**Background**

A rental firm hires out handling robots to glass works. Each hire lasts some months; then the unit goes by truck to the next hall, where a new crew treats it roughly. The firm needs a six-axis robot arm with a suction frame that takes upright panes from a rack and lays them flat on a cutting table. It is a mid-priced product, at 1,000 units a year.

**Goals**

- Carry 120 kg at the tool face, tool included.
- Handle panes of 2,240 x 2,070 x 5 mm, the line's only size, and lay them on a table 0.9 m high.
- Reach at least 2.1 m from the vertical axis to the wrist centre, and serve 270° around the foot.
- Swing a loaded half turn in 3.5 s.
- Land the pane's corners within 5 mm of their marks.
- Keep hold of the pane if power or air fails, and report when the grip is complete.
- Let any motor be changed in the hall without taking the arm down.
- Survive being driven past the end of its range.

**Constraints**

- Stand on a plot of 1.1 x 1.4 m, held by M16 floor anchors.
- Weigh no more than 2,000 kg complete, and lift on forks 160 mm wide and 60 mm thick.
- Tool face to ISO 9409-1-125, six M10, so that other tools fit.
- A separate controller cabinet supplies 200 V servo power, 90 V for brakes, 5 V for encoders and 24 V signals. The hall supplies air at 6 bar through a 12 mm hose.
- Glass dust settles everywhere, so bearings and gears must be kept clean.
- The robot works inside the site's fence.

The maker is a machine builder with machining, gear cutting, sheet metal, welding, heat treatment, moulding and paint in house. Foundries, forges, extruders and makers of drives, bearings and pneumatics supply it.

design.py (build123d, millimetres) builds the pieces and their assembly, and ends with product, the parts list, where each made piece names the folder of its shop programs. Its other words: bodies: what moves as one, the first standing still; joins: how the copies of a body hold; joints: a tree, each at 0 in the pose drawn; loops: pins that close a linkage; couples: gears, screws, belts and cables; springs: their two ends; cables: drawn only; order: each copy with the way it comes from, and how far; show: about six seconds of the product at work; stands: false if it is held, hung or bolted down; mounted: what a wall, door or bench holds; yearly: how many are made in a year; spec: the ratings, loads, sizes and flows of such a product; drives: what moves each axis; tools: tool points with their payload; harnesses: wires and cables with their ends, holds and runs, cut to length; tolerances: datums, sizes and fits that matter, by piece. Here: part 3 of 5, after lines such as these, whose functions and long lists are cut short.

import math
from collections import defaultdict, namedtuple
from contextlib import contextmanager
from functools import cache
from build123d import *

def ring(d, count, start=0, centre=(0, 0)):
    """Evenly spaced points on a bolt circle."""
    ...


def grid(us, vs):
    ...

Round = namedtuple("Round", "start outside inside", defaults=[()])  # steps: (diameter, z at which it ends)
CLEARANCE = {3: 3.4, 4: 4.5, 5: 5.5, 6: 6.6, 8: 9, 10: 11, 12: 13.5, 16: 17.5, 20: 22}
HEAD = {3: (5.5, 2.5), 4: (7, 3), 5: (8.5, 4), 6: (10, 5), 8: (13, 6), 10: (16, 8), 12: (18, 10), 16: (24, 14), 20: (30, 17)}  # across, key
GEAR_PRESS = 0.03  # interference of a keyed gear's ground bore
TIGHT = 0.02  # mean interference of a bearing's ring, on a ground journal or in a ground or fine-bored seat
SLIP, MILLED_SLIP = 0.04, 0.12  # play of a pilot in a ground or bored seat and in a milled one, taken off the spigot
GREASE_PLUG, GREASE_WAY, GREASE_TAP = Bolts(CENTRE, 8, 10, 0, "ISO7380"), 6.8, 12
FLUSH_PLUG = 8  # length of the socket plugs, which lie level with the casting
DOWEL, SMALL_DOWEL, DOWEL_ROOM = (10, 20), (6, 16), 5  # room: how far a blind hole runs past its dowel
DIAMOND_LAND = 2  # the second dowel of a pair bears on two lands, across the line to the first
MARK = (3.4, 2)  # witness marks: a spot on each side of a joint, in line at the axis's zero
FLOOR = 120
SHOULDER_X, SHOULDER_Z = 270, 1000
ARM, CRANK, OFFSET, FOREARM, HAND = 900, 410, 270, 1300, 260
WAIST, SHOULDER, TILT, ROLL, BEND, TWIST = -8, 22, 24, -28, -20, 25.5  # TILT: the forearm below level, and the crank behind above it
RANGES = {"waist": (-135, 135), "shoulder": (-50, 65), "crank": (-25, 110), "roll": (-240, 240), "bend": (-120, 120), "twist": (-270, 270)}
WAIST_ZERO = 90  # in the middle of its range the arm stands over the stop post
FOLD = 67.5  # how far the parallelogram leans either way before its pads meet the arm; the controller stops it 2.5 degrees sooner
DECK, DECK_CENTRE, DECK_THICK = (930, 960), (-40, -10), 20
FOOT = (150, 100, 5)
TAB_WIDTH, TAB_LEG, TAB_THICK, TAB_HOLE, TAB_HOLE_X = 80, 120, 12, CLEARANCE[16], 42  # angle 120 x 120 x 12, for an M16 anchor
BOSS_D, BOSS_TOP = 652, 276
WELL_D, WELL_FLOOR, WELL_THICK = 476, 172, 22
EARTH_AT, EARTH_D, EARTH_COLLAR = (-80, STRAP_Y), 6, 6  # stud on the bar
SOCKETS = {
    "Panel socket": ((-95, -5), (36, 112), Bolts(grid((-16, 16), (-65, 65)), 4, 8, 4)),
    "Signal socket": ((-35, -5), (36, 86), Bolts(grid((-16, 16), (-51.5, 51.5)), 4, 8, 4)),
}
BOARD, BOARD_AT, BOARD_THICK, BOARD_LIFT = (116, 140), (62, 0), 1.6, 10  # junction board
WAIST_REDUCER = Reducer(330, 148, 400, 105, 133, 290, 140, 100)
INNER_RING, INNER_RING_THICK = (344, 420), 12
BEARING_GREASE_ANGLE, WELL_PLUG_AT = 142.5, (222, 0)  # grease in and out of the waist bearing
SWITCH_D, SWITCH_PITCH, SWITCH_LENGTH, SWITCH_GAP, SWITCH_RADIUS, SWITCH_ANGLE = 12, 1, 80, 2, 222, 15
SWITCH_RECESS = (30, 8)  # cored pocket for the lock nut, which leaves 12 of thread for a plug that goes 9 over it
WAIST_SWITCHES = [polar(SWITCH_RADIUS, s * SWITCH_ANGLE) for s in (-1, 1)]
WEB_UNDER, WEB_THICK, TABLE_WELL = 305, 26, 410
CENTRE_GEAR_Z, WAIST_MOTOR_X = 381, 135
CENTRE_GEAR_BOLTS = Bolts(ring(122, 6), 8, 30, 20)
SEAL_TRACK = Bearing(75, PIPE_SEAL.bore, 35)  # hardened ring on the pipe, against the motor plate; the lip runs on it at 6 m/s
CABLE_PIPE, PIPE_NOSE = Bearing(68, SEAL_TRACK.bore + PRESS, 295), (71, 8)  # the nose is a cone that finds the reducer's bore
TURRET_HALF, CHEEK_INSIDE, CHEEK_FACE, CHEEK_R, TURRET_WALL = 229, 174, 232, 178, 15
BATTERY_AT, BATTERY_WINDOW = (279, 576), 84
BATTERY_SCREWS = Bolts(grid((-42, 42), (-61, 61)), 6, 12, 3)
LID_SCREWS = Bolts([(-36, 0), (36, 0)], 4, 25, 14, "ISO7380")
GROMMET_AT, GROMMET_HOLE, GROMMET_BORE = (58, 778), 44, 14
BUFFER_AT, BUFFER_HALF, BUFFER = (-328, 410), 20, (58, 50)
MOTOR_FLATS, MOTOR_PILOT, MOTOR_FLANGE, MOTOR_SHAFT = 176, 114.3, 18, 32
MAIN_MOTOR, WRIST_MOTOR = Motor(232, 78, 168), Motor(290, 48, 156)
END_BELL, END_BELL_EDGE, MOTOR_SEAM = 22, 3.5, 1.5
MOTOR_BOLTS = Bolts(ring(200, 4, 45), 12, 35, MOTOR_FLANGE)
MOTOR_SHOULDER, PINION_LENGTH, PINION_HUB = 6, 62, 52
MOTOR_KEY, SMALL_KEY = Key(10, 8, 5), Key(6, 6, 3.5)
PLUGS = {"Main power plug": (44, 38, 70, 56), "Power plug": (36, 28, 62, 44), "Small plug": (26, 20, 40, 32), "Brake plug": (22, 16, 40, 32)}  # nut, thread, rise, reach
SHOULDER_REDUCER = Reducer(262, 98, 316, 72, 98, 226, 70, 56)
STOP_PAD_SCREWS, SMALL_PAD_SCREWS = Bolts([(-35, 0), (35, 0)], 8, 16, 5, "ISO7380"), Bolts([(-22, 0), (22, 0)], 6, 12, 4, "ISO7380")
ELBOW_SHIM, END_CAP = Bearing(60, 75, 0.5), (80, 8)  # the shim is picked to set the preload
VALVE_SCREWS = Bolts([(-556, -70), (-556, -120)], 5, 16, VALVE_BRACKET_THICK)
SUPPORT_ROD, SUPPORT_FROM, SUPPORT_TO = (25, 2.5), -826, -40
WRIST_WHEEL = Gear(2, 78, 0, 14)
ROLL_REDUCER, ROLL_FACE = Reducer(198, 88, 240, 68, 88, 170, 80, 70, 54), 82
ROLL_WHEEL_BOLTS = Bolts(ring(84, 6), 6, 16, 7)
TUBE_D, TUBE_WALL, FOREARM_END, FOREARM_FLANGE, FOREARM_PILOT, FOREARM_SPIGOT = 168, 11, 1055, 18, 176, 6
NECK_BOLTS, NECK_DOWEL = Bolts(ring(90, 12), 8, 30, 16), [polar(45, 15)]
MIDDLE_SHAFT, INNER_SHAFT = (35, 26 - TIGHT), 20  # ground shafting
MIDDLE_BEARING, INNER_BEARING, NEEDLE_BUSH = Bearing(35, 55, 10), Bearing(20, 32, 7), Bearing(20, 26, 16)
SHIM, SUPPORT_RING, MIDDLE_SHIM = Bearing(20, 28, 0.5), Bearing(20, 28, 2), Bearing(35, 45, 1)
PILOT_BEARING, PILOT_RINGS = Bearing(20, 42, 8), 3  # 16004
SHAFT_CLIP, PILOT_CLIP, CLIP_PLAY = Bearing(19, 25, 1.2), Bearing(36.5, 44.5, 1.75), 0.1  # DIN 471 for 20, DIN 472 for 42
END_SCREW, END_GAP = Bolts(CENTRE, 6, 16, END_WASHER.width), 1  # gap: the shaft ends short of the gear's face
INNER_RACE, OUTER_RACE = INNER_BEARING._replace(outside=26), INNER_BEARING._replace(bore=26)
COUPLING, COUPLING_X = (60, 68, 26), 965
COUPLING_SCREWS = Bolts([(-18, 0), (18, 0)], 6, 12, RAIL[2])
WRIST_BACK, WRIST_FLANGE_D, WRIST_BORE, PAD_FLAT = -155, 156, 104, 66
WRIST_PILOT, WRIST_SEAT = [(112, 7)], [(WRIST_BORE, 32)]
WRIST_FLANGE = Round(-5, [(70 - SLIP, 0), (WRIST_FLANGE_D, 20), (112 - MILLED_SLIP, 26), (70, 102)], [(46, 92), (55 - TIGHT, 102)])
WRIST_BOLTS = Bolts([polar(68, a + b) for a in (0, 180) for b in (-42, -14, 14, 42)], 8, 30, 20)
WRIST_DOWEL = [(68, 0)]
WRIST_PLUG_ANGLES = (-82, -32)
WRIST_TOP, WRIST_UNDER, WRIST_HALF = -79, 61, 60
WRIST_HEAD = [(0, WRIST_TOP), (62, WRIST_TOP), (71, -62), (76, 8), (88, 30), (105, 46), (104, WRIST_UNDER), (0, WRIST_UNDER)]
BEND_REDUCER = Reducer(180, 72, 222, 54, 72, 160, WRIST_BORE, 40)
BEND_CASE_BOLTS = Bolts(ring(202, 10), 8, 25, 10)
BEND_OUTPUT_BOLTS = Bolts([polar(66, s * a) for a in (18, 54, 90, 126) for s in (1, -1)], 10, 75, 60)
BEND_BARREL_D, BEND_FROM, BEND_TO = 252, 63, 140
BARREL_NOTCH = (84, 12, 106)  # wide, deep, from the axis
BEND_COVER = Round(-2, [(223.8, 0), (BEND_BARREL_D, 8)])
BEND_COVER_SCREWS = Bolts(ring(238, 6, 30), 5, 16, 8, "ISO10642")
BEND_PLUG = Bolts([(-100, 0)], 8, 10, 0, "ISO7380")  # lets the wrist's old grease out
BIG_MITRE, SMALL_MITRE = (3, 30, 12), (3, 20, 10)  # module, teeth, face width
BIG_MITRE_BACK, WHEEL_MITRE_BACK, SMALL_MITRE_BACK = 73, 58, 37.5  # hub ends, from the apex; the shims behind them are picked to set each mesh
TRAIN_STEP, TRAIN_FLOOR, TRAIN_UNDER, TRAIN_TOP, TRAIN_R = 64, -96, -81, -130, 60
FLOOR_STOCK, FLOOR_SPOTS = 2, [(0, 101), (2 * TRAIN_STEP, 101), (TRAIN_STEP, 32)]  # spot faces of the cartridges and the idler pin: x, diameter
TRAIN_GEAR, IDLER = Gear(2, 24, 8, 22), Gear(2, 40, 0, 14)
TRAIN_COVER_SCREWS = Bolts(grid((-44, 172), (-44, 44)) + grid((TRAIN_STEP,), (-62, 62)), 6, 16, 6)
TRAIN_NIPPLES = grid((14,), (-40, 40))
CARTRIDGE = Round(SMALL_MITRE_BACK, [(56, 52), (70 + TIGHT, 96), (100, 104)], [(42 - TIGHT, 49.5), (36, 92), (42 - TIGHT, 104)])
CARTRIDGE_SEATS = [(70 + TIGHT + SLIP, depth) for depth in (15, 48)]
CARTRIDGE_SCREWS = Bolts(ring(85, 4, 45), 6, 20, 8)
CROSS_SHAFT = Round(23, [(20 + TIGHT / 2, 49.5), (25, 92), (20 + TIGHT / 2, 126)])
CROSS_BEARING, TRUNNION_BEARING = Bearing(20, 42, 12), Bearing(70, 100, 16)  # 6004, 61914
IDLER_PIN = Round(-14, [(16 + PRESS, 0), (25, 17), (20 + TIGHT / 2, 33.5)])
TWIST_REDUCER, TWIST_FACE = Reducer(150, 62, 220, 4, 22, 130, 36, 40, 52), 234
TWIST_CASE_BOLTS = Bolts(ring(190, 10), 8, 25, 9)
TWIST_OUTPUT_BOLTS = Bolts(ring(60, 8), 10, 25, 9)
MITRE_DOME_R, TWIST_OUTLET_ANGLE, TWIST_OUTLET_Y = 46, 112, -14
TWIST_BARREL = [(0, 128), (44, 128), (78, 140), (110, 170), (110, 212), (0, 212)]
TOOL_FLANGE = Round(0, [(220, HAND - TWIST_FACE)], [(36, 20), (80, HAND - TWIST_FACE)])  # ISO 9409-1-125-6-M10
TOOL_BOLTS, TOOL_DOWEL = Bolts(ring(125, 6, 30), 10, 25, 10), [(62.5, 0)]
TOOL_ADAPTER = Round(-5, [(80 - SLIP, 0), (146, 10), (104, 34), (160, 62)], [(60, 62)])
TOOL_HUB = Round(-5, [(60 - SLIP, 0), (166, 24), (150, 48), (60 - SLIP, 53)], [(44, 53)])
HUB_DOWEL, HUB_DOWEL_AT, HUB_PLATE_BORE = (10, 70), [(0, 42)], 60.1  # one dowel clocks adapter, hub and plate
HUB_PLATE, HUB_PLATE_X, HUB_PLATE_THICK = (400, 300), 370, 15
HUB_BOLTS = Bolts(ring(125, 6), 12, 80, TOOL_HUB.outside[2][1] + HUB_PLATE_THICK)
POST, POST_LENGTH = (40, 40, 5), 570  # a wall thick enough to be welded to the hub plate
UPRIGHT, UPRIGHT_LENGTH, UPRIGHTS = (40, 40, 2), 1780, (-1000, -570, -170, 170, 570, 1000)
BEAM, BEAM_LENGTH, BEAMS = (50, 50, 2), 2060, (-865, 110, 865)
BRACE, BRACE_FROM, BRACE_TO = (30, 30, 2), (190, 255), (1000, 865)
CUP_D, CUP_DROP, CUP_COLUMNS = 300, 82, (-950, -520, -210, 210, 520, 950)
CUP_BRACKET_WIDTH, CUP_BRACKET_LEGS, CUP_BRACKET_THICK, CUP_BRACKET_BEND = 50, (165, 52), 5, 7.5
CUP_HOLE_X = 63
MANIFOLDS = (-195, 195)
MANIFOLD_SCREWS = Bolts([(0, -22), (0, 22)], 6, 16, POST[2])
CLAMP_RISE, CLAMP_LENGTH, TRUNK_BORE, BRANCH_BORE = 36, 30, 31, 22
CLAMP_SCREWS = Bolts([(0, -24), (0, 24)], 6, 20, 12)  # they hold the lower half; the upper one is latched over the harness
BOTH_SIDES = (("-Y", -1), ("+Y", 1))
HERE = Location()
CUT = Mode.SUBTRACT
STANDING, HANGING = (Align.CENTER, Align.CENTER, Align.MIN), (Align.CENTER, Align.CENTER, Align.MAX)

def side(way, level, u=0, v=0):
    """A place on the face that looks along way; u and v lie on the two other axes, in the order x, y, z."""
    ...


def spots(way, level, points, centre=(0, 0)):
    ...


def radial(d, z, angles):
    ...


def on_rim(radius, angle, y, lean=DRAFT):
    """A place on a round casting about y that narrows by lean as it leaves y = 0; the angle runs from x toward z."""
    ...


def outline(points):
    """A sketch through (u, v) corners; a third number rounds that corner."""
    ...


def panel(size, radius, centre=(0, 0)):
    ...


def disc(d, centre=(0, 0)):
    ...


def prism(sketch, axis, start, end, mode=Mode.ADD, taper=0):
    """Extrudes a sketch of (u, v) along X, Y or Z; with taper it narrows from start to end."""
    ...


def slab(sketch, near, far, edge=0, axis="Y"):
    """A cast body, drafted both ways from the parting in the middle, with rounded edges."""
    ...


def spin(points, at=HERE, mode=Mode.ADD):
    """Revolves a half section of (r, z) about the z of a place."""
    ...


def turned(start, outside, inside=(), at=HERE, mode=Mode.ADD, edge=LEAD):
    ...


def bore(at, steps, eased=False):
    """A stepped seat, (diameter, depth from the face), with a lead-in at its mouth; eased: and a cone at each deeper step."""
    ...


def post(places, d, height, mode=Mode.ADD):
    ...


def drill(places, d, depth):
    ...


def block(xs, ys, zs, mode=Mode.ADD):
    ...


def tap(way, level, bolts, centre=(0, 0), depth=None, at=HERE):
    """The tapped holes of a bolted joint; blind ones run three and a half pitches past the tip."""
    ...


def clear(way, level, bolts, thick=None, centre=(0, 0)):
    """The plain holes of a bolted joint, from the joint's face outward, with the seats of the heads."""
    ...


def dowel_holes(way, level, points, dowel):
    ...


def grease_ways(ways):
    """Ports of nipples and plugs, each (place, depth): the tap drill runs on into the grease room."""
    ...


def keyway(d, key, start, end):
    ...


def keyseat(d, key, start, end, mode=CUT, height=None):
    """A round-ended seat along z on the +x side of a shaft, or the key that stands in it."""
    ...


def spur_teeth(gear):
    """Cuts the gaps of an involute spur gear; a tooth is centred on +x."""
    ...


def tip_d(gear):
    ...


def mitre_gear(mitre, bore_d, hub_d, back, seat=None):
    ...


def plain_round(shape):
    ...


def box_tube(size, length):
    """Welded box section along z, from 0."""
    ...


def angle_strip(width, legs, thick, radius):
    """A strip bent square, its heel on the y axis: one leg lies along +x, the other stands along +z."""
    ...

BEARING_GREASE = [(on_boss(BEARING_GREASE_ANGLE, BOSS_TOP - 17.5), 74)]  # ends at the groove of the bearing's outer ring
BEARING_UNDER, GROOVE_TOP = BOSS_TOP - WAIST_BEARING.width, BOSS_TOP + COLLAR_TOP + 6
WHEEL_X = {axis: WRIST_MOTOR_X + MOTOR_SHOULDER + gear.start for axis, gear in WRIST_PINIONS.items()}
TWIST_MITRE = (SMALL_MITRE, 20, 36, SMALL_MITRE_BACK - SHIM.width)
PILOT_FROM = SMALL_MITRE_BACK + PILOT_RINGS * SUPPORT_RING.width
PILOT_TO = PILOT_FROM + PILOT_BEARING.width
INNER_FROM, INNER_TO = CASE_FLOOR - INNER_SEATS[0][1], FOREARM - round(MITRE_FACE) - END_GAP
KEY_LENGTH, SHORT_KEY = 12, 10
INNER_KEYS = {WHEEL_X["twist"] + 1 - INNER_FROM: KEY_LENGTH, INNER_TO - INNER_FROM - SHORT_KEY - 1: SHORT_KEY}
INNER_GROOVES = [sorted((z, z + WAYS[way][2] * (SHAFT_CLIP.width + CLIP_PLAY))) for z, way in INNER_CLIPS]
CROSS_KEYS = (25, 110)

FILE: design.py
def make_inner_shaft():
    with BuildPart() as piece:
        turned(0, [(INNER_SHAFT, INNER_TO - INNER_FROM)], edge=0.5)
        for z, length in INNER_KEYS.items():
            keyseat(INNER_SHAFT, SMALL_KEY, z, z + length)
        for start, end in INNER_GROOVES:
            turned(start, [(INNER_SHAFT + 2, end)], [(SHAFT_CLIP.bore, end)], mode=CUT, edge=0)
        tap("+Z", INNER_TO - INNER_FROM, END_SCREW)
    return piece.part


# ================================================================ wrist
WRIST_PADS = [side(way, s * PAD_FLAT, 0, 10) for way, s in BOTH_SIDES]
HEAD_SLOPE = (WRIST_HEAD[3][0] - WRIST_HEAD[2][0]) / (WRIST_HEAD[3][1] - WRIST_HEAD[2][1])
WRIST_PLUGS = [on_rim(WRIST_HEAD[3][0] - HEAD_SLOPE * WRIST_HEAD[3][1], angle, 0, -math.degrees(math.atan(HEAD_SLOPE))) for angle in WRIST_PLUG_ANGLES]
TRUNNION_SEATS = [(TRUNNION_BEARING.outside - TIGHT, TRUNNION_BEARING.width)]
TRAIN_AXES = [(0, 0), (2 * TRAIN_STEP, 0)]


def make_wrist_flange():
    with BuildPart() as piece:
        turned(*WRIST_FLANGE)
        clear("+Z", 0, NECK_BOLTS, 26)
        clear("-Z", 20, WRIST_BOLTS)
        dowel_holes("-Z", 0, NECK_DOWEL, SMALL_DOWEL)
        dowel_holes("+Z", 20, WRIST_DOWEL, SMALL_DOWEL)
        drill(radial(WRIST_FLANGE_D, 5, [180]), *MARK)
        for pad in WRIST_PADS:
            with Locations(pad):
                Box(120, 30, 20, align=STANDING, mode=CUT)
            tap("+Z", 0, SMALL_PAD_SCREWS, at=pad)
    return piece.part


@cache
def wrist_skin():
    with BuildPart() as skin:
        spin([p + (12,) * (2 <= k <= 4) for k, p in enumerate(WRIST_HEAD)], side("+Y", 0))
        spin([(0, 0), (WRIST_FLANGE_D / 2, 0), (WRIST_FLANGE_D / 2, 16, 3), (WRIST_HALF - 2, 28), (0, 28)], side("+X", WRIST_BACK))
        prism(panel((134, 2 * WRIST_HALF), 52, (-7, 0)), "X", WRIST_BACK + 5, 0)
        for s in (1, -1):  # flats, which clear the stop pads
            block((WRIST_BACK, WRIST_BACK + 28), (-WRIST_HALF, WRIST_HALF), (s * PAD_FLAT, s * WRIST_FLANGE_D), CUT)
    return skin.part


@cache
def wrist_room():
    with BuildPart() as room:
        post([side("-X", 0)], WRIST_BORE - 2, 20 - WRIST_BACK)
        spin([(0, WRIST_TOP - 20), (44, WRIST_TOP - 20), (44, -58), (60, -50, 5), (60, 28, 5), (49, 36), (49, WRIST_UNDER + 20), (0, WRIST_UNDER + 20)], side("+Y", 0))
    return room.part


def make_wrist_housing():
    with BuildPart() as piece:
        add(wrist_skin())
        add(wrist_room(), mode=CUT)
        bore(side("-X", WRIST_BACK), WRIST_PILOT)
        bore(side("+Y", WRIST_UNDER), WRIST_SEAT)
        bore(side("-Y", WRIST_TOP), TRUNNION_SEATS)
        tap("-X", WRIST_BACK, WRIST_BOLTS)
        dowel_holes("-X", WRIST_BACK, WRIST_DOWEL, SMALL_DOWEL)
        tap("+Y", WRIST_UNDER, BEND_OUTPUT_BOLTS)
        drill(WRIST_PLUGS, GREASE_PLUG.m, 20)
        drill([side("-Y", WRIST_TOP + 5, -TRAIN_R - 20)], *MARK)
    return piece.part


def train_outline():
    """The long gear box on the hand, and its cover, with an ear for each screw."""
    with BuildSketch() as plan:
        add(outline([(-TRAIN_R, -TRAIN_R, 56), (2 * TRAIN_STEP + TRAIN_R, -TRAIN_R, 22), (2 * TRAIN_STEP + TRAIN_R, TRAIN_R, 22), (-TRAIN_R, TRAIN_R, 56)]))
        with Locations(*TRAIN_COVER_SCREWS.points):
            Circle(12)
    return plan.sketch


BEND_SEATS = [(BEND_REDUCER.flange + 2, BEND_TO - WRIST_UNDER - BEND_REDUCER.flange_from), (BEND_REDUCER.body, BEND_TO - BEND_FROM)]
HAND_FACE = TWIST_FACE - TWIST_REDUCER.flange_to
HAND_TIE = Rot(198, 0, 0) * side("-Y", -TWIST_REDUCER.flange / 2, HAND_FACE - 11)  # holds the hose loop
# Grease goes in through the twist reducer's case, and out past the front mitre pair.
# The hose sweeps over the inlet, so it has a flush plug, and takes a nipple only for greasing
TWIST_INLET = (side("+Z", TWIST_REDUCER.flange / 2, TWIST_FACE - TWIST_REDUCER.port), 38)
TWIST_OUTLET = (Pos(2 * TRAIN_STEP, 0) * on_rim(MITRE_DOME_R, TWIST_OUTLET_ANGLE, TWIST_OUTLET_Y, 0), 15)
TWIST_SEATS = [(TWIST_REDUCER.body, TWIST_REDUCER.height - TWIST_REDUCER.flange_to + 2)]


@cache
def hand_skin():
    with BuildPart() as skin:
        spin([p + (10,) * (k in (2, 3)) for k, p in enumerate(TWIST_BARREL)], side("+X", 0))
        spin([(0, BEND_FROM), (BEND_BARREL_D / 2, BEND_FROM, 10), (BEND_BARREL_D / 2, BEND_TO), (0, BEND_TO)], side("+Y", 0))
        prism(train_outline(), "Y", TRAIN_UNDER, TRAIN_TOP)
        spin([(0, -MITRE_DOME_R), (MITRE_DOME_R, -MITRE_DOME_R, MITRE_DOME_R - 1), (MITRE_DOME_R, -TRAIN_FLOOR), (0, -TRAIN_FLOOR)], side("-Y", 0, *TRAIN_AXES[1]))
        slab(outline([(100, BEND_FROM + 1), (190, BEND_FROM + 1), (190, 92), (100, 122)]), 52, 52, 8, "Z")
        wide, deep, reach = BARREL_NOTCH
        prism(panel((wide, 40), 6, (0, -reach - 20)), "Y", BEND_FROM, BEND_FROM + deep, CUT)
    return skin.part


@cache
def hand_room():
    with BuildPart() as room:
        with BuildSketch(mode=Mode.PRIVATE) as plan, Locations((TRAIN_STEP, 0)):
            SlotCenterToCenter(2 * TRAIN_STEP, 105)
        prism(plan.sketch, "Y", TRAIN_FLOOR - FLOOR_STOCK, TRAIN_TOP - 20)
        spin([(0, -38), (38, -38, 37), (38, 48), (31, 54), (31, 100), (0, 100)], side("-Y", 0, *TRAIN_AXES[1]))
        spin([(0, 128), (34, 128), (38, 150), (38, 172), (0, 172)], side("+X", 0))
    return room.part


def make_hand_housing():
    with BuildPart() as piece:
        add(hand_skin())
        add(hand_room(), mode=CUT)
        bore(side("+Y", BEND_TO), BEND_SEATS, eased=True)
        bore(side("+X", HAND_FACE), TWIST_SEATS)
        tap("+Y", BEND_TO - BEND_SEATS[0][1], BEND_CASE_BOLTS)
        tap("+Y", BEND_TO, BEND_COVER_SCREWS)
        tap("+X", HAND_FACE, TWIST_CASE_BOLTS)
        for x, d in FLOOR_SPOTS:
            post([side("-Y", TRAIN_FLOOR, x)], d, FLOOR_STOCK, CUT)
        for centre, seat in zip(TRAIN_AXES, CARTRIDGE_SEATS):
            bore(side("-Y", TRAIN_FLOOR, *centre), [seat])
            tap("-Y", TRAIN_FLOOR, CARTRIDGE_SCREWS, centre, 15)
        drill([side("-Y", TRAIN_FLOOR, TRAIN_STEP)], 16, 15)
        tap("-Y", TRAIN_TOP, TRAIN_COVER_SCREWS)
        drill([HAND_TIE], 5, 12)
        grease_ways([TWIST_INLET, TWIST_OUTLET])
        drill([side("-X", -TRAIN_R, TRAIN_UNDER - 6), side("-Z", -TWIST_REDUCER.flange / 2, HAND_FACE - 5)], *MARK)
    return piece.part


@cache
def train_cover_skin():
    with BuildPart() as skin:
        extrude(train_outline(), TRAIN_COVER_SCREWS.grip, taper=3)
        for centre in TRAIN_AXES:
            spin([(0, 5), (32, 5), (16, 11, 30), (0, 11)], Pos(*centre))
    return skin.part


def make_train_cover():
    with BuildPart() as piece:
        add(train_cover_skin())
        clear("+Z", 0, TRAIN_COVER_SCREWS)
        drill(spots("+Z", TRAIN_COVER_SCREWS.grip, TRAIN_NIPPLES), 8, TRAIN_COVER_SCREWS.grip)
    return piece.part


def make_bend_cover():
    with BuildPart() as piece:
        turned(*BEND_COVER)
        clear("+Z", 0, BEND_COVER_SCREWS)
        tap("+Z", BEND_COVER_SCREWS.grip, BEND_PLUG)
    return piece.part


BEND_MITRE_PINION = (BIG_MITRE, MIDDLE_SHAFT[0], 54, BIG_MITRE_BACK - 2 * MIDDLE_SHIM.width, (PILOT_BEARING.outside - TIGHT, PILOT_TO))
PILOT_GROOVE = (PILOT_CLIP.outside, PILOT_CLIP.width + CLIP_PLAY)
BEND_MITRE_WHEEL = (BIG_MITRE, 20, 38, WHEEL_MITRE_BACK)


def make_bend_mitre_pinion():
    with BuildPart() as piece:
        add(mitre_gear(*BEND_MITRE_PINION))
        post([side("-Z", PILOT_FROM)], *PILOT_GROOVE, CUT)
    return piece.part


def make_bend_mitre_wheel():
    return mitre_gear(*BEND_MITRE_WHEEL)


def make_twist_mitre_gear():
    return mitre_gear(*TWIST_MITRE)


def make_bearing_cartridge():
    with BuildPart() as piece:
        turned(*CARTRIDGE)
        clear("+Z", -TRAIN_FLOOR, CARTRIDGE_SCREWS)
    return piece.part


def make_cross_shaft():
    with BuildPart() as piece:
        turned(*CROSS_SHAFT, edge=0.5)
        for z in CROSS_KEYS:
            keyseat(20, SMALL_KEY, z, z + KEY_LENGTH)
    return piece.part


IDLER_BLANK = Round(0, [(tip_d(IDLER), IDLER.end)], [(CROSS_BEARING.outside - TIGHT, 13), (38, IDLER.end)])
TRAIN_BLANK = Round(0.5, [(34, TRAIN_GEAR.start), (tip_d(TRAIN_GEAR), TRAIN_GEAR.end)], [(20 - GEAR_PRESS + TIGHT / 2, TRAIN_GEAR.end)])


def make_train_gear():
    with BuildPart() as piece:
        turned(*TRAIN_BLANK, edge=0.5)
        spur_teeth(TRAIN_GEAR)
        keyway(20, SMALL_KEY, 0, TRAIN_GEAR.end)
    return piece.part


def make_idler_gear():
    with BuildPart() as piece:
        turned(*IDLER_BLANK, edge=0.5)
        spur_teeth(IDLER)
    return piece.part


def make_idler_pin():
    return plain_round(IDLER_PIN)


def make_tool_flange():
    with BuildPart() as piece:
        turned(*TOOL_FLANGE)
        clear("+Z", 0, TWIST_OUTPUT_BOLTS, 20)
        tap("+Z", HAND - TWIST_FACE, TOOL_BOLTS, depth=HAND - TWIST_FACE)
        drill(spots("+Z", HAND - TWIST_FACE, TOOL_DOWEL), 10, HAND - TWIST_FACE)
        drill(radial(TOOL_FLANGE.outside[0][0], 5, [270]), *MARK)
    return piece.part


# ================================================================ suction frame
ADAPTER_HOLES, HUB_HOLES = radial(160, 48, (15, 105, 195, 285)), radial(166, 12, (30, 150, 270))


def make_tool_adapter():
    with BuildPart() as piece:
        turned(*TOOL_ADAPTER)
        clear("+Z", 0, TOOL_BOLTS)
        drill(spots("+Z", 62, TOOL_BOLTS.points), 17.5, 28)  # lets screws and driver through
        drill(spots("+Z", 10, TOOL_DOWEL), 10, 10)
        tap("+Z", 62, HUB_BOLTS, depth=28)
        dowel_holes("+Z", 62, HUB_DOWEL_AT, DOWEL)
        drill(ADAPTER_HOLES, 9, 8)
    return piece.part


def make_tool_hub():
    with BuildPart() as piece:
        turned(*TOOL_HUB)
        drill(spots("+Z", 48, HUB_BOLTS.points), CLEARANCE[HUB_BOLTS.m], 48)
        drill(spots("+Z", 48, HUB_DOWEL_AT), HUB_DOWEL[0], 48)
        drill(HUB_HOLES, 17.5, 20)
    return piece.part


def make_hub_plate():
    with BuildPart() as piece:
        extrude(panel(HUB_PLATE, 8), HUB_PLATE_THICK)
        drill(spots("+Z", HUB_PLATE_THICK, HUB_BOLTS.points), CLEARANCE[HUB_BOLTS.m], HUB_PLATE_THICK)
        drill(spots("+Z", HUB_PLATE_THICK, HUB_DOWEL_AT), HUB_DOWEL[0], HUB_PLATE_THICK)
        bore(side("+Z", HUB_PLATE_THICK), [(HUB_PLATE_BORE, HUB_PLATE_THICK)])
    return piece.part


def make_frame_post():
    with BuildPart() as piece:
        box_tube(POST, POST_LENGTH)
        for z in MANIFOLDS:
            clear("+Y", -POST[1] / 2, MANIFOLD_SCREWS, POST[1], (0, POST_LENGTH / 2 + z))
    return piece.part


def make_frame_upright():
    with BuildPart() as piece:
        box_tube(UPRIGHT, UPRIGHT_LENGTH)
    return piece.part


def make_frame_beam():
    with BuildPart() as piece:
        box_tube(BEAM, BEAM_LENGTH)
    return piece.part


BRACE_LENGTH = round(math.dist(BRACE_FROM, BRACE_TO))
BRACE_ANGLE = round(math.degrees(math.atan2(BRACE_TO[1] - BRACE_FROM[1], BRACE_TO[0] - BRACE_FROM[0])))


def make_frame_brace():
    """Its inner end is mitred to lie against the post."""
    with BuildPart() as tube:
        box_tube(BRACE, BRACE_LENGTH + 20)
    with BuildPart() as piece:
        with Locations((0, 0, -20)):
            add(tube.part)
        split(bisect_by=Plane.XY.rotated((-BRACE_ANGLE, 0, 0)))
    return piece.part


def make_cup_bracket():
    with BuildPart() as piece:
        angle_strip(CUP_BRACKET_WIDTH, CUP_BRACKET_LEGS, CUP_BRACKET_THICK, CUP_BRACKET_BEND)
        drill([Pos(CUP_HOLE_X, 0, CUP_BRACKET_THICK)], CLEARANCE[16], CUP_BRACKET_THICK)
    return piece.part


# ================================================================ standard parts
def hexagon(flats):
    with BuildSketch() as sketch:
        RegularPolygon(flats / 2, 6, major_radius=False)
    return sketch.sketch


def make_screw(norm, m, length):
    across, key = HEAD[m]
    tip = [(0, -length), (m / 2 - 0.5, -length), (m / 2, 0.5 - length)]
    head = {
        "ISO4762": [(m / 2, 0), (across / 2, 0), (across / 2, 0.9 * m), (across / 2 - 0.1 * m, m), (0, m)],
        "ISO10642": [(m / 2, -0.62 * m), (1.12 * m, 0), (0, 0)],
        "ISO7380": [(m / 2, 0), (0.875 * m, 0), (0.8 * m, 0.22 * m), (0.4 * m, 0.55 * m), (0, 0.55 * m)],
        "ISO4017": [(m / 2, 0), (0, 0)],
    }[norm]
    with BuildPart() as piece:
        spin(tip + head)
        if norm == "ISO4017":
            extrude(hexagon(across), 0.625 * m)
        else:
            prism(hexagon(key if norm == "ISO4762" else 0.6 * m), "Z", head[-1][1] - 0.45 * m, head[-1][1], CUT)
    return piece.part


def make_nut():
    with BuildPart() as piece:
        extrude(hexagon(30), 18)
        post([HERE], 28, 24)
        post([HERE], 20, 24, CUT)
    return piece.part


def make_shaft_nut():
    with BuildPart() as piece:
        turned(0, [(38, 7)], [(25, 7)], edge=0.5)
        with PolarLocations(19, 4):
            Box(4, 5, 20, mode=CUT)
    return piece.part


def make_dowel(d, length):
    return plain_round(Round(0, [(d, length)]))


def make_diamond_dowel(d, length):
    """Its free half is relieved toward +x and -x."""
    relief = [(DIAMOND_LAND / 2, -d / 2), (d / 3, 0), (DIAMOND_LAND / 2, d / 2), (d, d / 2), (d, -d / 2)]
    with BuildPart() as piece:
        turned(0, [(d + TIGHT, length / 2), (d - SLIP, length)])
        for s in (1, -1):
            prism(outline([(s * x, y) for x, y in relief]), "Z", length / 2, length, CUT)
    return piece.part


def make_key(length):
    with BuildPart() as piece:
        keyseat(0, SMALL_KEY, 0, length, Mode.ADD)
    return piece.part


def raceway(size, gap, tapered):
    """The line between a bearing's rings; the rolling elements are counted with the inner one."""
    r, wall, w = size.bore / 2 + gap, (size.outside - size.bore) / 2, size.width
    if tapered:
        return [(r + 0.35 * wall, 0), (r + 0.7 * wall, w)]
    return [(r + 0.4 * wall, 0), (r + 0.4 * wall, 0.3 * w), (r + 0.6 * wall, 0.3 * w), (r + 0.6 * wall, 0.7 * w), (r + 0.4 * wall, 0.7 * w), (r + 0.4 * wall, w)]


def make_inner_ring(size, tapered=False):
    with BuildPart() as piece:
        spin([(size.bore / 2, 0), *raceway(size, 0, tapered), (size.bore / 2, size.width)])
    return piece.part


def make_outer_ring(size, tapered=False):
    with BuildPart() as piece:
        spin([(size.outside / 2, 0), *raceway(size, 0.03, tapered), (size.outside / 2, size.width)])
        if not tapered:  # cage and seals stand back from the faces
            post([HERE, Pos(0, 0, size.width - 0.5)], 0.3 * size.bore + 0.7 * size.outside, 0.5, CUT)
    return piece.part


def make_inner_bearing_cage():
    with BuildPart() as piece:
        spin(raceway(INNER_RACE, 0.03, False) + raceway(OUTER_RACE, 0, False)[::-1])
        post([HERE, Pos(0, 0, INNER_BEARING.width - 0.5)], INNER_BEARING.outside, 0.5, CUT)
    return piece.part


def make_plain_ring(size):
    with BuildPart() as piece:
        turned(0, [(size.outside, size.width)], [(size.bore + 0.1, size.width)], edge=0)
    return piece.part


def make_end_cap():
    return plain_round(Round(0, [END_CAP], [(0, 2), (END_CAP[0] - 4, END_CAP[1])]))


def make_circlip(size):
    with BuildPart() as piece:
        turned(0, [(size.outside, size.width)], [(size.bore, size.width)], edge=0)
        block((0, size.outside), (-size.bore / 7, size.bore / 7), (0, size.width), CUT)
    return piece.part


def make_earth_stud():
    """The ring terminal lies between its collar and its lock washer and nut."""
    with BuildPart() as piece:
        turned(-9, [(EARTH_D, EARTH_COLLAR + 9)], edge=0.5)
        extrude(hexagon(11), EARTH_COLLAR)
        post([Pos(0, 0, EARTH_COLLAR + 1)], 11, 1)
        prism(hexagon(10), "Z", EARTH_COLLAR + 2, EARTH_COLLAR + 7)
    return piece.part


def make_seal_track():
    return plain_round(Round(0, [(SEAL_TRACK.outside, SEAL_TRACK.width)], [(SEAL_TRACK.bore, SEAL_TRACK.width)]))


def make_pipe_bush():
    inside, outside = CABLE_PIPE.bore, PIPE_NOSE[0]
    return plain_round(Round(-12, [(inside + 0.3, 0), (outside, 3)], [(inside - 4, 3)]))


def make_tie_mount():
    with BuildPart() as piece:
        extrude(panel((16, 12), 2), 9)
        block((-3, 3), (-6, 6), (2.5, 5.5), CUT)
        post([Pos(0, 0, -8)], 5, 8)
    return piece.part


def make_needle_bush():
    return plain_round(Round(0, [(NEEDLE_BUSH.outside, NEEDLE_BUSH.width)], [(NEEDLE_BUSH.bore + 0.05, NEEDLE_BUSH.width)]))


def make_seal(size):
    r, big, w = size.bore / 2, size.outside / 2, size.width
    with BuildPart() as piece:
        spin([(big, 0), (big, w), (r + 1.5, w), (r, 0.3 * w), (r, 0.2 * w), (r + 3, 0.2 * w), (r + 4, 0.75 * w), (big - 3, 0.75 * w), (big - 3, 0)])
    return piece.part


def make_o_ring(reducer):
    with BuildPart() as piece:
        Torus(reducer.body / 2 - 1, 1.5)
    return piece.part


# ================================================================ reducers: case, output and input of each bought unit
def main_bearing(reducer, gap):
    r, top = reducer.output / 2 + gap, reducer.height
    return [(r, 0.25 * top - gap), (r + 6, 0.25 * top - gap), (r + 6, 0.7 * top + gap), (r, 0.7 * top + gap), (r, top)]


def o_ring_z(reducer):
    """Next to the flange, and on the dry side of the grease hole."""
    return reducer.flange_to + 8 if reducer.flange_to < reducer.height else (reducer.port or reducer.flange_from) - 8


def make_reducer_case(reducer, bolts, passing=None):
    r, flange, groove = reducer.body / 2 - SLIP / 2, reducer.flange / 2 - SLIP / 2, o_ring_z(reducer)
    outside = [(r, reducer.height), (r, reducer.flange_to), (flange, reducer.flange_to), (flange, reducer.flange_from), (r, reducer.flange_from), (r, 4)]
    outside = outside[2 * (reducer.flange_to == reducer.height) : 4 if reducer.flange_from == 4 else 6]
    thick = reducer.flange_to - reducer.flange_from
    with BuildPart() as piece:
        spin([(reducer.output / 2 + 0.05, 4), *main_bearing(reducer, 0.05), *outside])
        turned(groove - 2, [(reducer.body + 1, groove + 2)], [(reducer.body - 5, groove + 2)], mode=CUT, edge=0)
        if reducer.flange_to < reducer.height:
            clear("-Z", reducer.flange_to, bolts, thick)
        else:
            clear("+Z", reducer.flange_from, bolts, thick)
        if reducer is BEND_REDUCER:  # an end plate steadies the input, and lets the output's screws through
            turned(reducer.height, [(reducer.body, reducer.height + 4.5)], [(reducer.output + 4, reducer.height + 0.5), (reducer.input - 10, reducer.height + 4.5)], edge=0)
            post(spots("+Z", reducer.height, ring(132, 10)), 24, 5, CUT)
        if reducer.port:
            drill([side("-Y", -r, 0, reducer.port)], GREASE_WAY, (reducer.body - reducer.output) / 2 + 1)
        if passing:
            clear("+Z", reducer.flange_from, passing)
    return piece.part


def make_reducer_output(reducer, bolts, bore_from=None):
    r = reducer.input / 2 + 0.05
    inside = [(r, -4)] if bore_from is None else [(r, bore_from), (0, bore_from), (0, -4)]
    spigot = reducer.spigot / 2 - SLIP / 2
    with BuildPart() as piece:
        spin([(spigot, -4), (spigot, 0), (reducer.output / 2, 0), *main_bearing(reducer, 0), (r, reducer.height), *inside])
        if bolts.grip > reducer.height / 2:
            clear("+Z", 0, bolts, reducer.height)
        else:
            tap("-Z", 0, bolts)
        if reducer is not SHOULDER_REDUCER:
            post([Pos(0, 0, reducer.height - 20.05)], reducer.input + 10.1, 12.1, CUT)
    return piece.part


def input_bearing(reducer):
    post([Pos(0, 0, reducer.height - 20)], reducer.input + 10, 12)


WAIST_INPUT_FACE, ROLL_INPUT_FACE = WEB_UNDER - CENTRE_GEAR_Z, ROLL_FACE - WHEEL_X["roll"] - WRIST_WHEEL.end


def make_waist_reducer_input():
    face, d = WAIST_INPUT_FACE, WAIST_REDUCER.input
    with BuildPart() as piece:
        turned(face - 6, [(d - SLIP, face), (138, face + 16), (d, WAIST_REDUCER.height)])
        input_bearing(WAIST_REDUCER)
        Cylinder(40, 400, mode=CUT)
        tap("-Z", face, CENTRE_GEAR_BOLTS)
    return piece.part


def make_shoulder_reducer_input():
    with BuildPart() as piece:
        turned(0, [(SHOULDER_REDUCER.input, PINION_LENGTH)], [(MOTOR_SHAFT, PINION_LENGTH)])
        keyway(MOTOR_SHAFT, MOTOR_KEY, 0, PINION_LENGTH)
    return piece.part


def make_roll_reducer_input():
    face = ROLL_INPUT_FACE
    with BuildPart() as piece:
        turned(4, [(ROLL_REDUCER.input, face - 14), (100, face), (MIDDLE_BEARING.outside - SLIP, face + 4)])
        input_bearing(ROLL_REDUCER)
        Cylinder(23.5, 400, mode=CUT)
        tap("+Z", face, ROLL_WHEEL_BOLTS)
    return piece.part


def make_keyed_input(reducer, shoulder, end, key):
    with BuildPart() as piece:
        turned(min(end, 32), [(20, shoulder), (reducer.input, reducer.height)] if end < 0 else [(reducer.input, reducer.height), (26, shoulder), (20, end)], edge=0.5)
        input_bearing(reducer)
        with BuildPart(mode=Mode.PRIVATE) as feather:
            keyseat(20, SMALL_KEY, key, key + KEY_LENGTH, Mode.ADD)
        add(feather.part)
    return piece.part


# ================================================================ servo motors: z from the flange toward the cap
def octagon(flats):
    a, b = flats / 2, flats / 2 * math.tan(math.pi / 8)
    return outline([(s * x, s * y, 6) for s in (1, -1) for x, y in ((a, -b), (a, b), (b, a), (-b, a))])


def motor_sockets(motor):
    """Power, coder and, on the wrist motors, brake."""
    sockets = {"power": side("+X", MOTOR_FLATS / 2, 0, motor.body - 32), "coder": side("+X", motor.cap_flats / 2, 0, motor.body + motor.cap / 2)}
    return sockets | ({"brake": side("+X", MOTOR_FLATS / 2, 0, 88)} if motor is WRIST_MOTOR else {})


def plug_of(motor, use):
    """No two plugs on a motor have the same shell."""
    return {"power": "Main power plug" if motor is MAIN_MOTOR else "Power plug", "coder": "Small plug", "brake": "Brake plug"}[use]


def socket(at, plug):
    with Locations(at):
        Box(plug[0] + 6, plug[0] + 6, 6, align=STANDING)
    post([at], plug[1], 18)


def make_motor_frame(motor):
    with BuildPart() as piece:
        extrude(panel((MOTOR_FLATS, MOTOR_FLATS), 14), MOTOR_FLANGE)
        extrude(octagon(MOTOR_FLATS), motor.body)
        chamfer(piece.faces().sort_by(Axis.Z)[-1].edges(), END_BELL_EDGE)
        bell = motor.body - END_BELL
        prism(disc(2 * MOTOR_FLATS) - octagon(MOTOR_FLATS - MOTOR_SEAM), "Z", bell, bell + MOTOR_SEAM, CUT)
        turned(-4, [(MOTOR_PILOT - SLIP, 1)])
        turned(-4, [(41, 8), (80, 26), (156, bell), (80, motor.body - 4), (41, motor.body)], mode=CUT, edge=0)
        clear("+Z", 0, MOTOR_BOLTS)
        for turn in range(0, 360, 90):  # cooling grooves behind the flange
            with Locations(*[Rot(0, 0, turn) * Pos(MOTOR_FLATS / 2, y, 42) for y in (-18, 0, 18)]):
                Box(5, 8, 46, mode=CUT)
        for use, at in motor_sockets(motor).items():
            if use != "coder":
                socket(at, PLUGS[plug_of(motor, use)])
    return piece.part


def motor_stack(motor):
    """Where the winding begins and ends, and where the brake begins."""
    return (100, motor.body - 30, 40) if motor is WRIST_MOTOR else (30, motor.body - 66, motor.body - 62)


def make_motor_stator(motor):
    start, end, _ = motor_stack(motor)
    return plain_round(Round(start, [(140, start + 16), (156, end - 16), (140, end)], [(104, start + 16), (96, end - 16), (104, end)]))


def make_motor_rotor(motor):
    start, end, _ = motor_stack(motor)
    tip = -MOTOR_SHOULDER - PINION_LENGTH
    with BuildPart() as piece:
        turned(tip - 10, [(25, tip + 1), (MOTOR_SHAFT - 0.02, -MOTOR_SHOULDER), (40, 26.05), (48, start + 16), (94, end - 16), (48, motor.body - 22.05), (40, motor.body), (14, motor.body + 26)], edge=0)
        keyseat(MOTOR_SHAFT, MOTOR_KEY, tip + 6, -12, Mode.ADD)
    return piece.part


def make_motor_bearing():
    return plain_round(Round(0, [(80, 18)], [(40.06, 18)]))


def make_motor_brake():
    return plain_round(Round(0, [(140, 8), (128, 14), (156, 40)], [(48.4, 40)]))


def make_pulse_coder():
    return plain_round(Round(0, [(110, 6), (92, 36)], [(14.2, 28), (0, 36)]))


def make_motor_cap(motor):
    with BuildPart() as piece:
        prism(octagon(motor.cap_flats), "Z", motor.body, motor.body + motor.cap)
        fillet(piece.faces().sort_by(Axis.Z)[-1].edges(), 4)
        prism(octagon(motor.cap_flats - 6), "Z", motor.body, motor.body + motor.cap - 3, CUT)
        socket(motor_sockets(motor)["coder"], PLUGS["Small plug"])
    return piece.part


def make_elbow_plug(plug):
    nut, thread, rise, reach = plug
    with BuildPart() as piece:
        turned(6, [(nut, 26)], [(thread, 18), (0, 26)])
        with BuildLine(Plane.XZ):
            FilletPolyline((0, 26), (0, rise), (reach - 10, rise), radius=0.55 * thread)
        with BuildSketch(Plane.XY.offset(26)):
            Circle(thread / 2)
        sweep()
        turned(-12, [(nut - 4, 0)], at=side("+X", reach, 0, rise))
    return piece.part


# ================================================================ other bought units
def make_cable_clamp(d):
    with BuildPart() as piece:
        prism(outline([(-32, 0), (32, 0), (32, CLAMP_RISE + d / 2 + 7, 3), (-32, CLAMP_RISE + d / 2 + 7, 3)]), "X", -CLAMP_LENGTH / 2, CLAMP_LENGTH / 2)
        drill([side("+X", CLAMP_LENGTH / 2, 0, CLAMP_RISE)], d, CLAMP_LENGTH)
        clear("+Z", 0, CLAMP_SCREWS, 70)
    return piece.part


def make_grommet():
    return plain_round(Round(-TURRET_WALL - 3, [(GROMMET_HOLE + 4, -TURRET_WALL), (GROMMET_HOLE, 0), (GROMMET_HOLE + 10, 3)], [(GROMMET_BORE, 3)]))


def make_tube_plug():
    return plain_round(Round(-12, [(SUPPORT_ROD[0] - 2 * SUPPORT_ROD[1] + 0.3, 0), (SUPPORT_ROD[0], 4)]))


def make_switch():
    with BuildPart() as piece:
        turned(-SWITCH_LENGTH, [(SWITCH_D, 0)], edge=0.5)
    return piece.part


def make_switch_nut():
    with BuildPart() as piece:
        extrude(hexagon(17), 4)
        post([HERE], SWITCH_D, 4, CUT)
    return piece.part


def make_panel_socket(name):
    _, (wide, long), screws = SOCKETS[name]
    with BuildPart() as piece:
        extrude(panel((wide + 7, long + 28), 4), screws.grip)
        extrude(panel((wide + 5, long + 8), 5), 28)
        prism(panel((wide - 1, long - 1), 2), "Z", -14, 0)
        prism(panel((wide - 1, long), 3), "Z", 16, 28, CUT)
        drill(spots("+Z", 16, grid((-10, 0, 10), [long * (k - 2.5) / 6 for k in range(6)])), 4, 6)
        clear("+Z", 0, screws)
    return piece.part

def make_board_spacer():
    with BuildPart() as piece:
        extrude(hexagon(5.5), BOARD_LIFT)
        post([side("-Z", 0)], 3, 4)
        drill([Pos(0, 0, BOARD_LIFT)], 3, 7)
    return piece.part


def make_air_cock():
    with BuildPart() as piece:
        turned(-12, [(12, 0), (22, 50), (16, 72)], [(8, 72)])
        extrude(hexagon(24), 10)
        post([side("-Y", -8, 0, 30)], 12, 26)
    return piece.part


def make_air_cock_knob():
    return plain_round(Round(0, [(34, 16)], [(12, 10), (0, 16)]))


def make_battery_holder():
    with BuildPart() as piece:
        extrude(panel((106, 140), 6), BATTERY_SCREWS.grip)
        prism(panel((BATTERY_WINDOW - 1,) * 2, 12), "Z", -62, 0)
        drill(spots("+Z", BATTERY_SCREWS.grip, grid((-19, 19), (-19, 19))), 34.6, 61.5)
        clear("+Z", 0, BATTERY_SCREWS)
        tap("+Z", BATTERY_SCREWS.grip, LID_SCREWS)
    return piece.part


def make_battery_lid():
    with BuildPart() as piece:
        extrude(panel((100, 100), 10), 14)
        fillet(piece.faces().sort_by(Axis.Z)[-1].edges(), 3)
        with Locations(*[(0, y, 14) for y in (-30, -14, 14, 30)]):
            Box(76, 2, 2, mode=CUT)
        clear("+Z", 0, LID_SCREWS)
    return piece.part


def make_cell():
    return plain_round(Round(0, [(34.2, 60), (9, 61.5)]))


def make_buffer():
    with BuildPart() as piece:
        spin([(0, -16), (6, -16), (6, 0), (BUFFER[0] / 2, 0), (BUFFER[0] / 2, BUFFER[1], 8), (0, BUFFER[1])])
    return piece.part


VALVE_PORTS = [side("+Y", -44, x, -24) for x in (-592, -618)]
VALVE_SOCKET = side("-X", -630, -62, -22)
COUPLING_REAR = [side("-X", -COUPLING[0] / 2, y, COUPLING[2] / 2) for y in (-23, 0, 23)]
COUPLING_FRONT = side("+X", COUPLING[0] / 2, -23, COUPLING[2] / 2)
PORT_D, PORT_LENGTH = 18, 20


def make_valve():
    """Vacuum ejector with its valves, filter and two silencers, in the bracket's plane."""
    with BuildPart() as piece:
        prism(panel((90, 96), 5, (-585, -92)), "Z", -44, 0)
        prism(panel((70, 90), 8, (-580, -198)), "Z", -48, 0)
        prism(panel((30, 30), 3, (-590, -146)), "Z", -36, -8)
        post([side("-Y", -243, x, -24) for x in (-598, -560)] + VALVE_PORTS, PORT_D, PORT_LENGTH)
        post([VALVE_SOCKET], 8, 8)
        tap("+Z", 0, VALVE_SCREWS)
    return piece.part


def make_coupling_block():
    with BuildPart() as piece:
        extrude(panel(COUPLING[:2], 4), COUPLING[2])
        post([*COUPLING_REAR, COUPLING_FRONT], PORT_D, PORT_LENGTH)
        tap("-Z", 0, COUPLING_SCREWS)
    return piece.part


MANIFOLD_PORTS = [side("-X", -42, y, 12) for y in (-24, 0, 24)]


def make_manifold():
    with BuildPart() as piece:
        prism(panel((56, 72), 3, (-14, 0)), "Z", 0, 24)
        post(MANIFOLD_PORTS, PORT_D, PORT_LENGTH)
        tap("-Z", 0, MANIFOLD_SCREWS)
    return piece.part


def make_suction_cup():
    r = CUP_D / 2
    with BuildPart() as piece:
        spin([(8, 0), (22, 0), (22, 10), (r - 26, 16, 8), (r - 16, 30), (r, 46), (r - 3, 48), (r - 26, 34), (8, 32)])
    return piece.part


def make_cup_fitting(ports=2):
    with BuildPart() as piece:
        turned(-22, [(16, 0)], [(8, 0)], edge=0)
        extrude(hexagon(24), 8)
        prism(panel((20 * ports, 20), 9), "Z", 8, 34)
        post([HERE], 8, 12, CUT)
        prism(panel((20 * ports - 8, 12), 5), "Z", 12, 20, CUT)
        drill([Pos(20 * k - 10 * (ports - 1), 0, 34) for k in range(ports)], 8, 14)
    return piece.part


def make_socket_plug():
    with BuildPart() as piece:
        turned(-FLUSH_PLUG, [(GREASE_PLUG.m, 0)], edge=0.5)
        prism(hexagon(4), "Z", -4, 0, CUT)
    return piece.part


def make_grease_nipple():
    with BuildPart() as piece:
        spin([(0, -6), (4, -6), (4, 4), (2.4, 7), (3.25, 9.5), (2, 12), (0, 12)])
        extrude(hexagon(11), 4)
    return piece.part


ON_BASE = Pos(0, 0, FLOOR)
ON_TURRET = ON_BASE * Rot(0, 0, WAIST)
AT_SHOULDER = ON_TURRET * Pos(SHOULDER_X, 0, SHOULDER_Z)
ON_ARM = AT_SHOULDER * Rot(0, SHOULDER, 0)
ON_CRANK = AT_SHOULDER * Rot(0, TILT, 0)
ON_ROD = ON_CRANK * Pos(-CRANK, 0, 0) * Rot(0, SHOULDER - TILT, 0)
ON_ELBOW = ON_ARM * Pos(0, 0, ARM) * Rot(0, TILT - SHOULDER, 0)
ON_FOREARM = ON_ELBOW * Pos(0, 0, OFFSET)
ON_ROLL = ON_FOREARM * Rot(ROLL, 0, 0)
ON_WRIST = ON_ROLL * Pos(FOREARM, 0, 0)
ON_HAND = ON_WRIST * Rot(0, BEND, 0)
ON_TOOL = ON_HAND * Rot(TWIST, 0, 0)
FLIP = Rot(180, 0, 0)

# ================================================================ putting it together
# Lip seals, end caps and dowels are sold oversize and pressed in; they are drawn at their nominal size
# Cap screws are class 12.9. All screws and screwed pins get thread locker; flanges, motor pilots and through threads of grease rooms get liquid sealant.
places, where, bodies = defaultdict(list), {}, defaultdict(list)
joins, order, joints, couples, loops, springs, screws_used, plugs, motors = [], [], [], [], [], [], {}, {}, {}
benches = [order]


def point(at, *local):
    return [round(v, 3) for v in (at * Pos(*local or (0, 0, 0))).position]


def heading(at, *local):
    return [round(v, 6) for v in ((at * Pos(*local or (0, 0, 1))).position - at.position).normalized()]


def back(at):
    return heading(at, 0, 0, -1)


def facing(at, way):
    """The place, turned about its z until its x points most nearly that way."""
    x, y = (Vector(way).dot(Vector(heading(at, *axis))) for axis in ((1, 0, 0), (0, 1, 0)))
    return at * Rot(0, 0, math.degrees(math.atan2(y, x)))


def together(parts, come, travel=150):
    """One step of the order; parts are (piece, body, place). Gives the copies' names."""
    copies = []
    for name, body, at in parts:
        places[name].append(at)
        copies.append(f"{name}-{len(places[name])}")
        where[copies[-1]] = at
        bodies[body].append(copies[-1])
    benches[-1].append({"put": copies, "from": come, "travel": travel} if benches[-1] else {"put": copies})
    return copies


def put(name, body, at, come=None, travel=150, **joined):
    """One copy, which comes along its own z unless told otherwise; joined: press=, weld= and the copies that it joins."""
    (copy,) = together([(name, body, at)], come or heading(at), travel)
    joins.extend([copy, other, how] for how, others in joined.items() for other in ([others] if isinstance(others, str) else others))
    return copy


def detour(first, *moves):
    """The last step's way in has corners: outward it runs straight for first, and then by each (way, length)."""
    step = benches[-1][-1]
    del step["travel"]
    step["path"] = [[round(length * v, 3) for v in way] for way, length in ((step.pop("from"), first), *moves)]


def screw(bolts, body, frame, way="+Z", level=0, centre=(0, 0)):
    """The screws of a bolted joint whose face looks along way at that level."""
    kind = {"ISO4762": "Cap screw", "ISO10642": "Countersunk screw", "ISO7380": "Button screw", "ISO4017": "Hex bolt"}[bolts.norm]
    name = f"{kind} M{bolts.m}x{bolts.length}"
    screws_used[name] = (bolts.norm, bolts.m, bolts.length)
    heads = [frame * p * Pos(0, 0, bolts.grip) for p in spots(way, level, bolts.points, centre)]
    return together([(name, body, at) for at in heads], heading(heads[0]), bolts.length + 25)


@contextmanager
def aside(name, come, travel):
    """What is put inside this block is built on a bench, and goes in as one."""
    benches.append([])
    yield
    group = {"group": name, "steps": benches.pop()}
    benches[-1] += [group, {"put": ["@" + name], "from": come, "travel": travel}]


def bearing(name, at, inner, outer, come=None, housing=None, shaft=None):
    """Both rings of a bearing, on the bodies inner and outer."""
    rings = together([(name + " inner ring", inner, at), (name + " outer ring", outer, at)], come or heading(at), 100)
    joins.extend([ring_, seat, "press"] for ring_, seat in zip(rings, (shaft, housing)) if seat)
    return rings


def hinge(name, on, moves, at, limits=None, **more):
    joints.append({"name": name, "type": "hinge", "on": on, "moves": moves, "at": point(at), "axis": heading(at), **({"range": limits} if limits else {}), **more})


def from_pose(name, angle):
    return [limit - angle for limit in RANGES[name]]


def meshed(wheel_at, wheel_teeth, at, teeth, mitre=False):
    """Turns a gear about its own z until its teeth stand in its mate's gaps. Gives its place, and its turns for one of the mate's."""
    if mitre:
        contact = at.position + Vector(heading(at)) + Vector(heading(wheel_at))
    else:
        contact = (at.position * wheel_teeth + wheel_at.position * teeth) / (teeth + wheel_teeth)
    a, b = (math.degrees(math.atan2(p.Y, p.X)) for p in (Plane(g).to_local_coords(contact) for g in (wheel_at, at)))
    sense = round(Vector(heading(wheel_at * Rot(0, 0, a), 0, 1, 0)).dot(Vector(heading(at * Rot(0, 0, b), 0, 1, 0))))
    return at * Rot(0, 0, b - (180 + sense * a * wheel_teeth) / teeth), sense * wheel_teeth / teeth


def couple(follows, drive, ratio, follower, driver, **more):
    couples.append({"follows": follows, "drive": drive, "ratio": ratio, "between": [follower, driver], **more})


def fit_motor(axis, motor, body, at, gear, shaft_at=None, shares=()):
    """A servo with its pinion, keyed and held by the shaft nut, on four screws. Gives the pinion."""
    size, rotor, shaft_at = "Main" if motor is MAIN_MOTOR else "Wrist", axis + " rotor", shaft_at or at * FLIP
    chain = [body, *(f"{rotor} with {other}" for other in shares), rotor]
    with aside(axis + " motor", heading(at), 150):
        frame, spindle, cap, *_ = together(
            [(f"{size} motor frame", body, at), (f"{size} motor rotor", rotor, shaft_at * FLIP), (f"{size} motor cap", body, at), (f"{size} motor stator", body, at),
             (f"{size} motor brake", body, at * Pos(0, 0, motor_stack(motor)[2])), (f"{size} motor pulse coder", body, at * Pos(0, 0, motor.body)),
             *[(f"{size} motor bearing", holder, at * Pos(0, 0, z)) for holder, z in zip(chain[1:-1] + [body, body], (8, motor.body - END_BELL))]], heading(at))
        wheel_ = put(gear, rotor, shaft_at * Pos(0, 0, MOTOR_SHOULDER))
        put("Shaft nut", rotor, shaft_at * Pos(0, 0, MOTOR_SHOULDER + PINION_LENGTH))
    screw(MOTOR_BOLTS, body, at)
    for on, moves in zip(chain, chain[1:]):
        hinge(moves, on, moves, shaft_at)
    motors[axis] = dict(motor=motor, body=body, at=at, frame=frame, rotor=spindle, cap=cap)
    return wheel_


def fit_plugs(axis, **ways):
    """A motor's elbow plugs, each turned the way its cable leaves."""
    unit = motors[axis]
    kinds = {"Main power plug": "M40 6", "Power plug": "M23 6", "Small plug": "M17 9", "Brake plug": "M12 2"}
    for use, at in motor_sockets(unit["motor"]).items():
        name, at = plug_of(unit["motor"], use), facing(unit["at"] * at, ways[use])
        plugs[f"{axis} {use}"] = {"on": unit["cap" if use == "coder" else "frame"], "drawn": put(name, unit["body"], at, travel=25), "by": kinds[name],
                                  "at": point(at, PLUGS[name][3], 0, PLUGS[name][2]), "out": heading(at, 1, 0, 0), "keyed": f"insert turned to key position {list(RANGES).index(axis) + 1}, which only this motor has"}
        if axis in ("shoulder", "crank"):  # the crimped contacts go through the turret's wall and the conduit first
            plugs[f"{axis} {use}"]["fitted_in_place"] = True
        if axis == "waist":  # through the turret's front window
            detour(14, (heading(ON_TURRET, 1, 0, 0), 165), (DOWN, 60 if use == "power" else 120), (NEAR, 110), (heading(ON_TURRET, 1, 0, 0), 250))


def fit_reducer(name, at, case, output, shaft=None, shaft_at=None):
    """The parts of one reducer; case and output are (body, frame)."""
    parts = [(f"{name} reducer case", case[0], case[1] * at), (f"{name} reducer output", output[0], output[1] * at)]
    return together(parts + [(f"{name} reducer input", shaft, shaft_at)] * bool(shaft), UP)


def fit_o_ring(name, reducer, body, at):
    put(f"{name} O-ring", body, at * Pos(0, 0, o_ring_z(reducer)), heading(at) if reducer.flange_to < reducer.height else back(at))


clamps = {}


def fit_clamp(hold, name, body, at):
    clamps[hold] = {"by": put(name, body, at, travel=40), "at": point(at, 0, 0, CLAMP_RISE), "along": heading(at, 1, 0, 0)}
    screw(CLAMP_SCREWS, body, at)


def fit_dowels(name, size, body, seat, way, level, points):
    """Dowels, pressed half into a face of the copy seat; a second one is a diamond pin, whose relief looks at the first."""
    first, *others = (where[seat] * at * Pos(0, 0, -size[1] / 2) for at in spots(way, level, points))
    put(name, body, first, travel=40, press=seat)
    for at in others:
        put("Diamond " + name.lower(), body, facing(at, first.position - at.position), travel=40, press=seat)


def fit_pad(name, body, at):
    """A rubber pad, whose screws tighten on steel sleeves."""
    screws = STOP_PAD_SCREWS if name == "Stop pad" else SMALL_PAD_SCREWS
    pad = put(name, body, at, travel=40)
    for p in screws.points:
        put(name + " sleeve", body, at * Pos(*p), travel=40, press=pad)
    screw(screws, body, at)


def fit_shims(name, size, body, at, count=1):
    for k in range(count):
        put(name, body, at * Pos(0, 0, k * size.width), travel=100)


def fit_key(body, shaft, d, z, length=KEY_LENGTH):
    at = where[shaft] * Pos(d / 2, 0, z)
    put("Key" if length == KEY_LENGTH else "Short key", body, at, heading(at, 1, 0, 0), 8)


UP, DOWN = [0, 0, 1], [0, 0, -1]
FAR, NEAR = heading(ON_TURRET, 0, 1, 0), heading(ON_TURRET, 0, -1, 0)
AHEAD, ASTERN = heading(ON_FOREARM, 1, 0, 0), heading(ON_FOREARM, -1, 0, 0)
ALONG_Y = side("+Y", 0)

hinge("waist", "base", "turret", ON_BASE * Pos(0, 0, BOSS_TOP - 20), from_pose("waist", WAIST - WAIST_ZERO))
# The controller keeps shoulder and crank within FOLD of each other, so each has its whole range only with the other set to suit.
# Pads on the turret catch the arm both ways and the crank going down; going up, the crank's own pad meets the arm.
hinge("shoulder", "turret", "lower arm", AT_SHOULDER * ALONG_Y, from_pose("shoulder", SHOULDER), after={"crank": -12})
hinge("crank", "turret", "crank", AT_SHOULDER * ALONG_Y, from_pose("crank", TILT), after={"shoulder": sum(RANGES["crank"]) / 2 - SHOULDER})
hinge("elbow", "lower arm", "forearm", ON_ELBOW * ALONG_Y, [s * FOLD - TILT + SHOULDER for s in (-1, 1)])
hinge("link rod", "crank", "link rod", ON_ROD * ALONG_Y)
hinge("roll", "forearm", "wrist", ON_FOREARM * side("+X", FOREARM_END - 20), from_pose("roll", ROLL))
hinge("bend", "wrist", "hand", ON_WRIST * ALONG_Y, from_pose("bend", BEND))
hinge("twist", "hand", "tool", ON_HAND * side("+X", TWIST_FACE), from_pose("twist", TWIST))
loops.append({"between": ["link rod", "forearm"], "at": point(ON_ROD, 0, 0, ARM), "axis": FAR})

# ---------------------------------------------------------------- pallet: MAG fillet welds
foot_xs, foot_ys = ([c + s * (whole - part) / 2 for s in (-1, 0, 1)] for c, whole, part in zip(DECK_CENTRE, DECK, FOOT))
feet = together([("Pallet foot", "base", Pos(*p)) for p in grid(foot_xs, foot_ys)], UP)
deck = put("Pallet deck", "base", Pos(0, 0, FLOOR - DECK_THICK), weld=feet)
tabs = []
for sx, sy in grid((-1, 1), (-1, 1)):
    at = Pos(DECK_CENTRE[0] + sx * (DECK[0] - TAB_WIDTH - 10) / 2, DECK_CENTRE[1] + sy * DECK[1] / 2) * Rot(0, 0, 90 * sy)
    tabs.append(put("Floor tab", "base", at * side("-Y", TAB_WIDTH / 2), [0, sy, 0], weld=[feet[4 + 3 * sx + sy], deck]))

# ---------------------------------------------------------------- base
with aside("base", UP, 150):
    base = put("Base", "base", ON_BASE)
    # the waist switches are set and locked from below, through the base's windows
    switches = {f"waist switch {k + 1}": put("Overtravel switch", "base", ON_BASE * Pos(*p, BEARING_UNDER - INNER_RING_THICK - SWITCH_GAP), DOWN, 250) for k, p in enumerate(WAIST_SWITCHES)}
    together([("Switch nut", "base", ON_BASE * side("-Z", WELL_FLOOR - WELL_THICK + SWITCH_RECESS[1], *p)) for p in WAIST_SWITCHES], DOWN, 170)
    screw(GREASE_PLUG, "base", ON_BASE, "-Z", WELL_FLOOR - WELL_THICK, WELL_PLUG_AT)
    put("Grease nipple", "base", ON_BASE * BEARING_GREASE[0][0], travel=30)
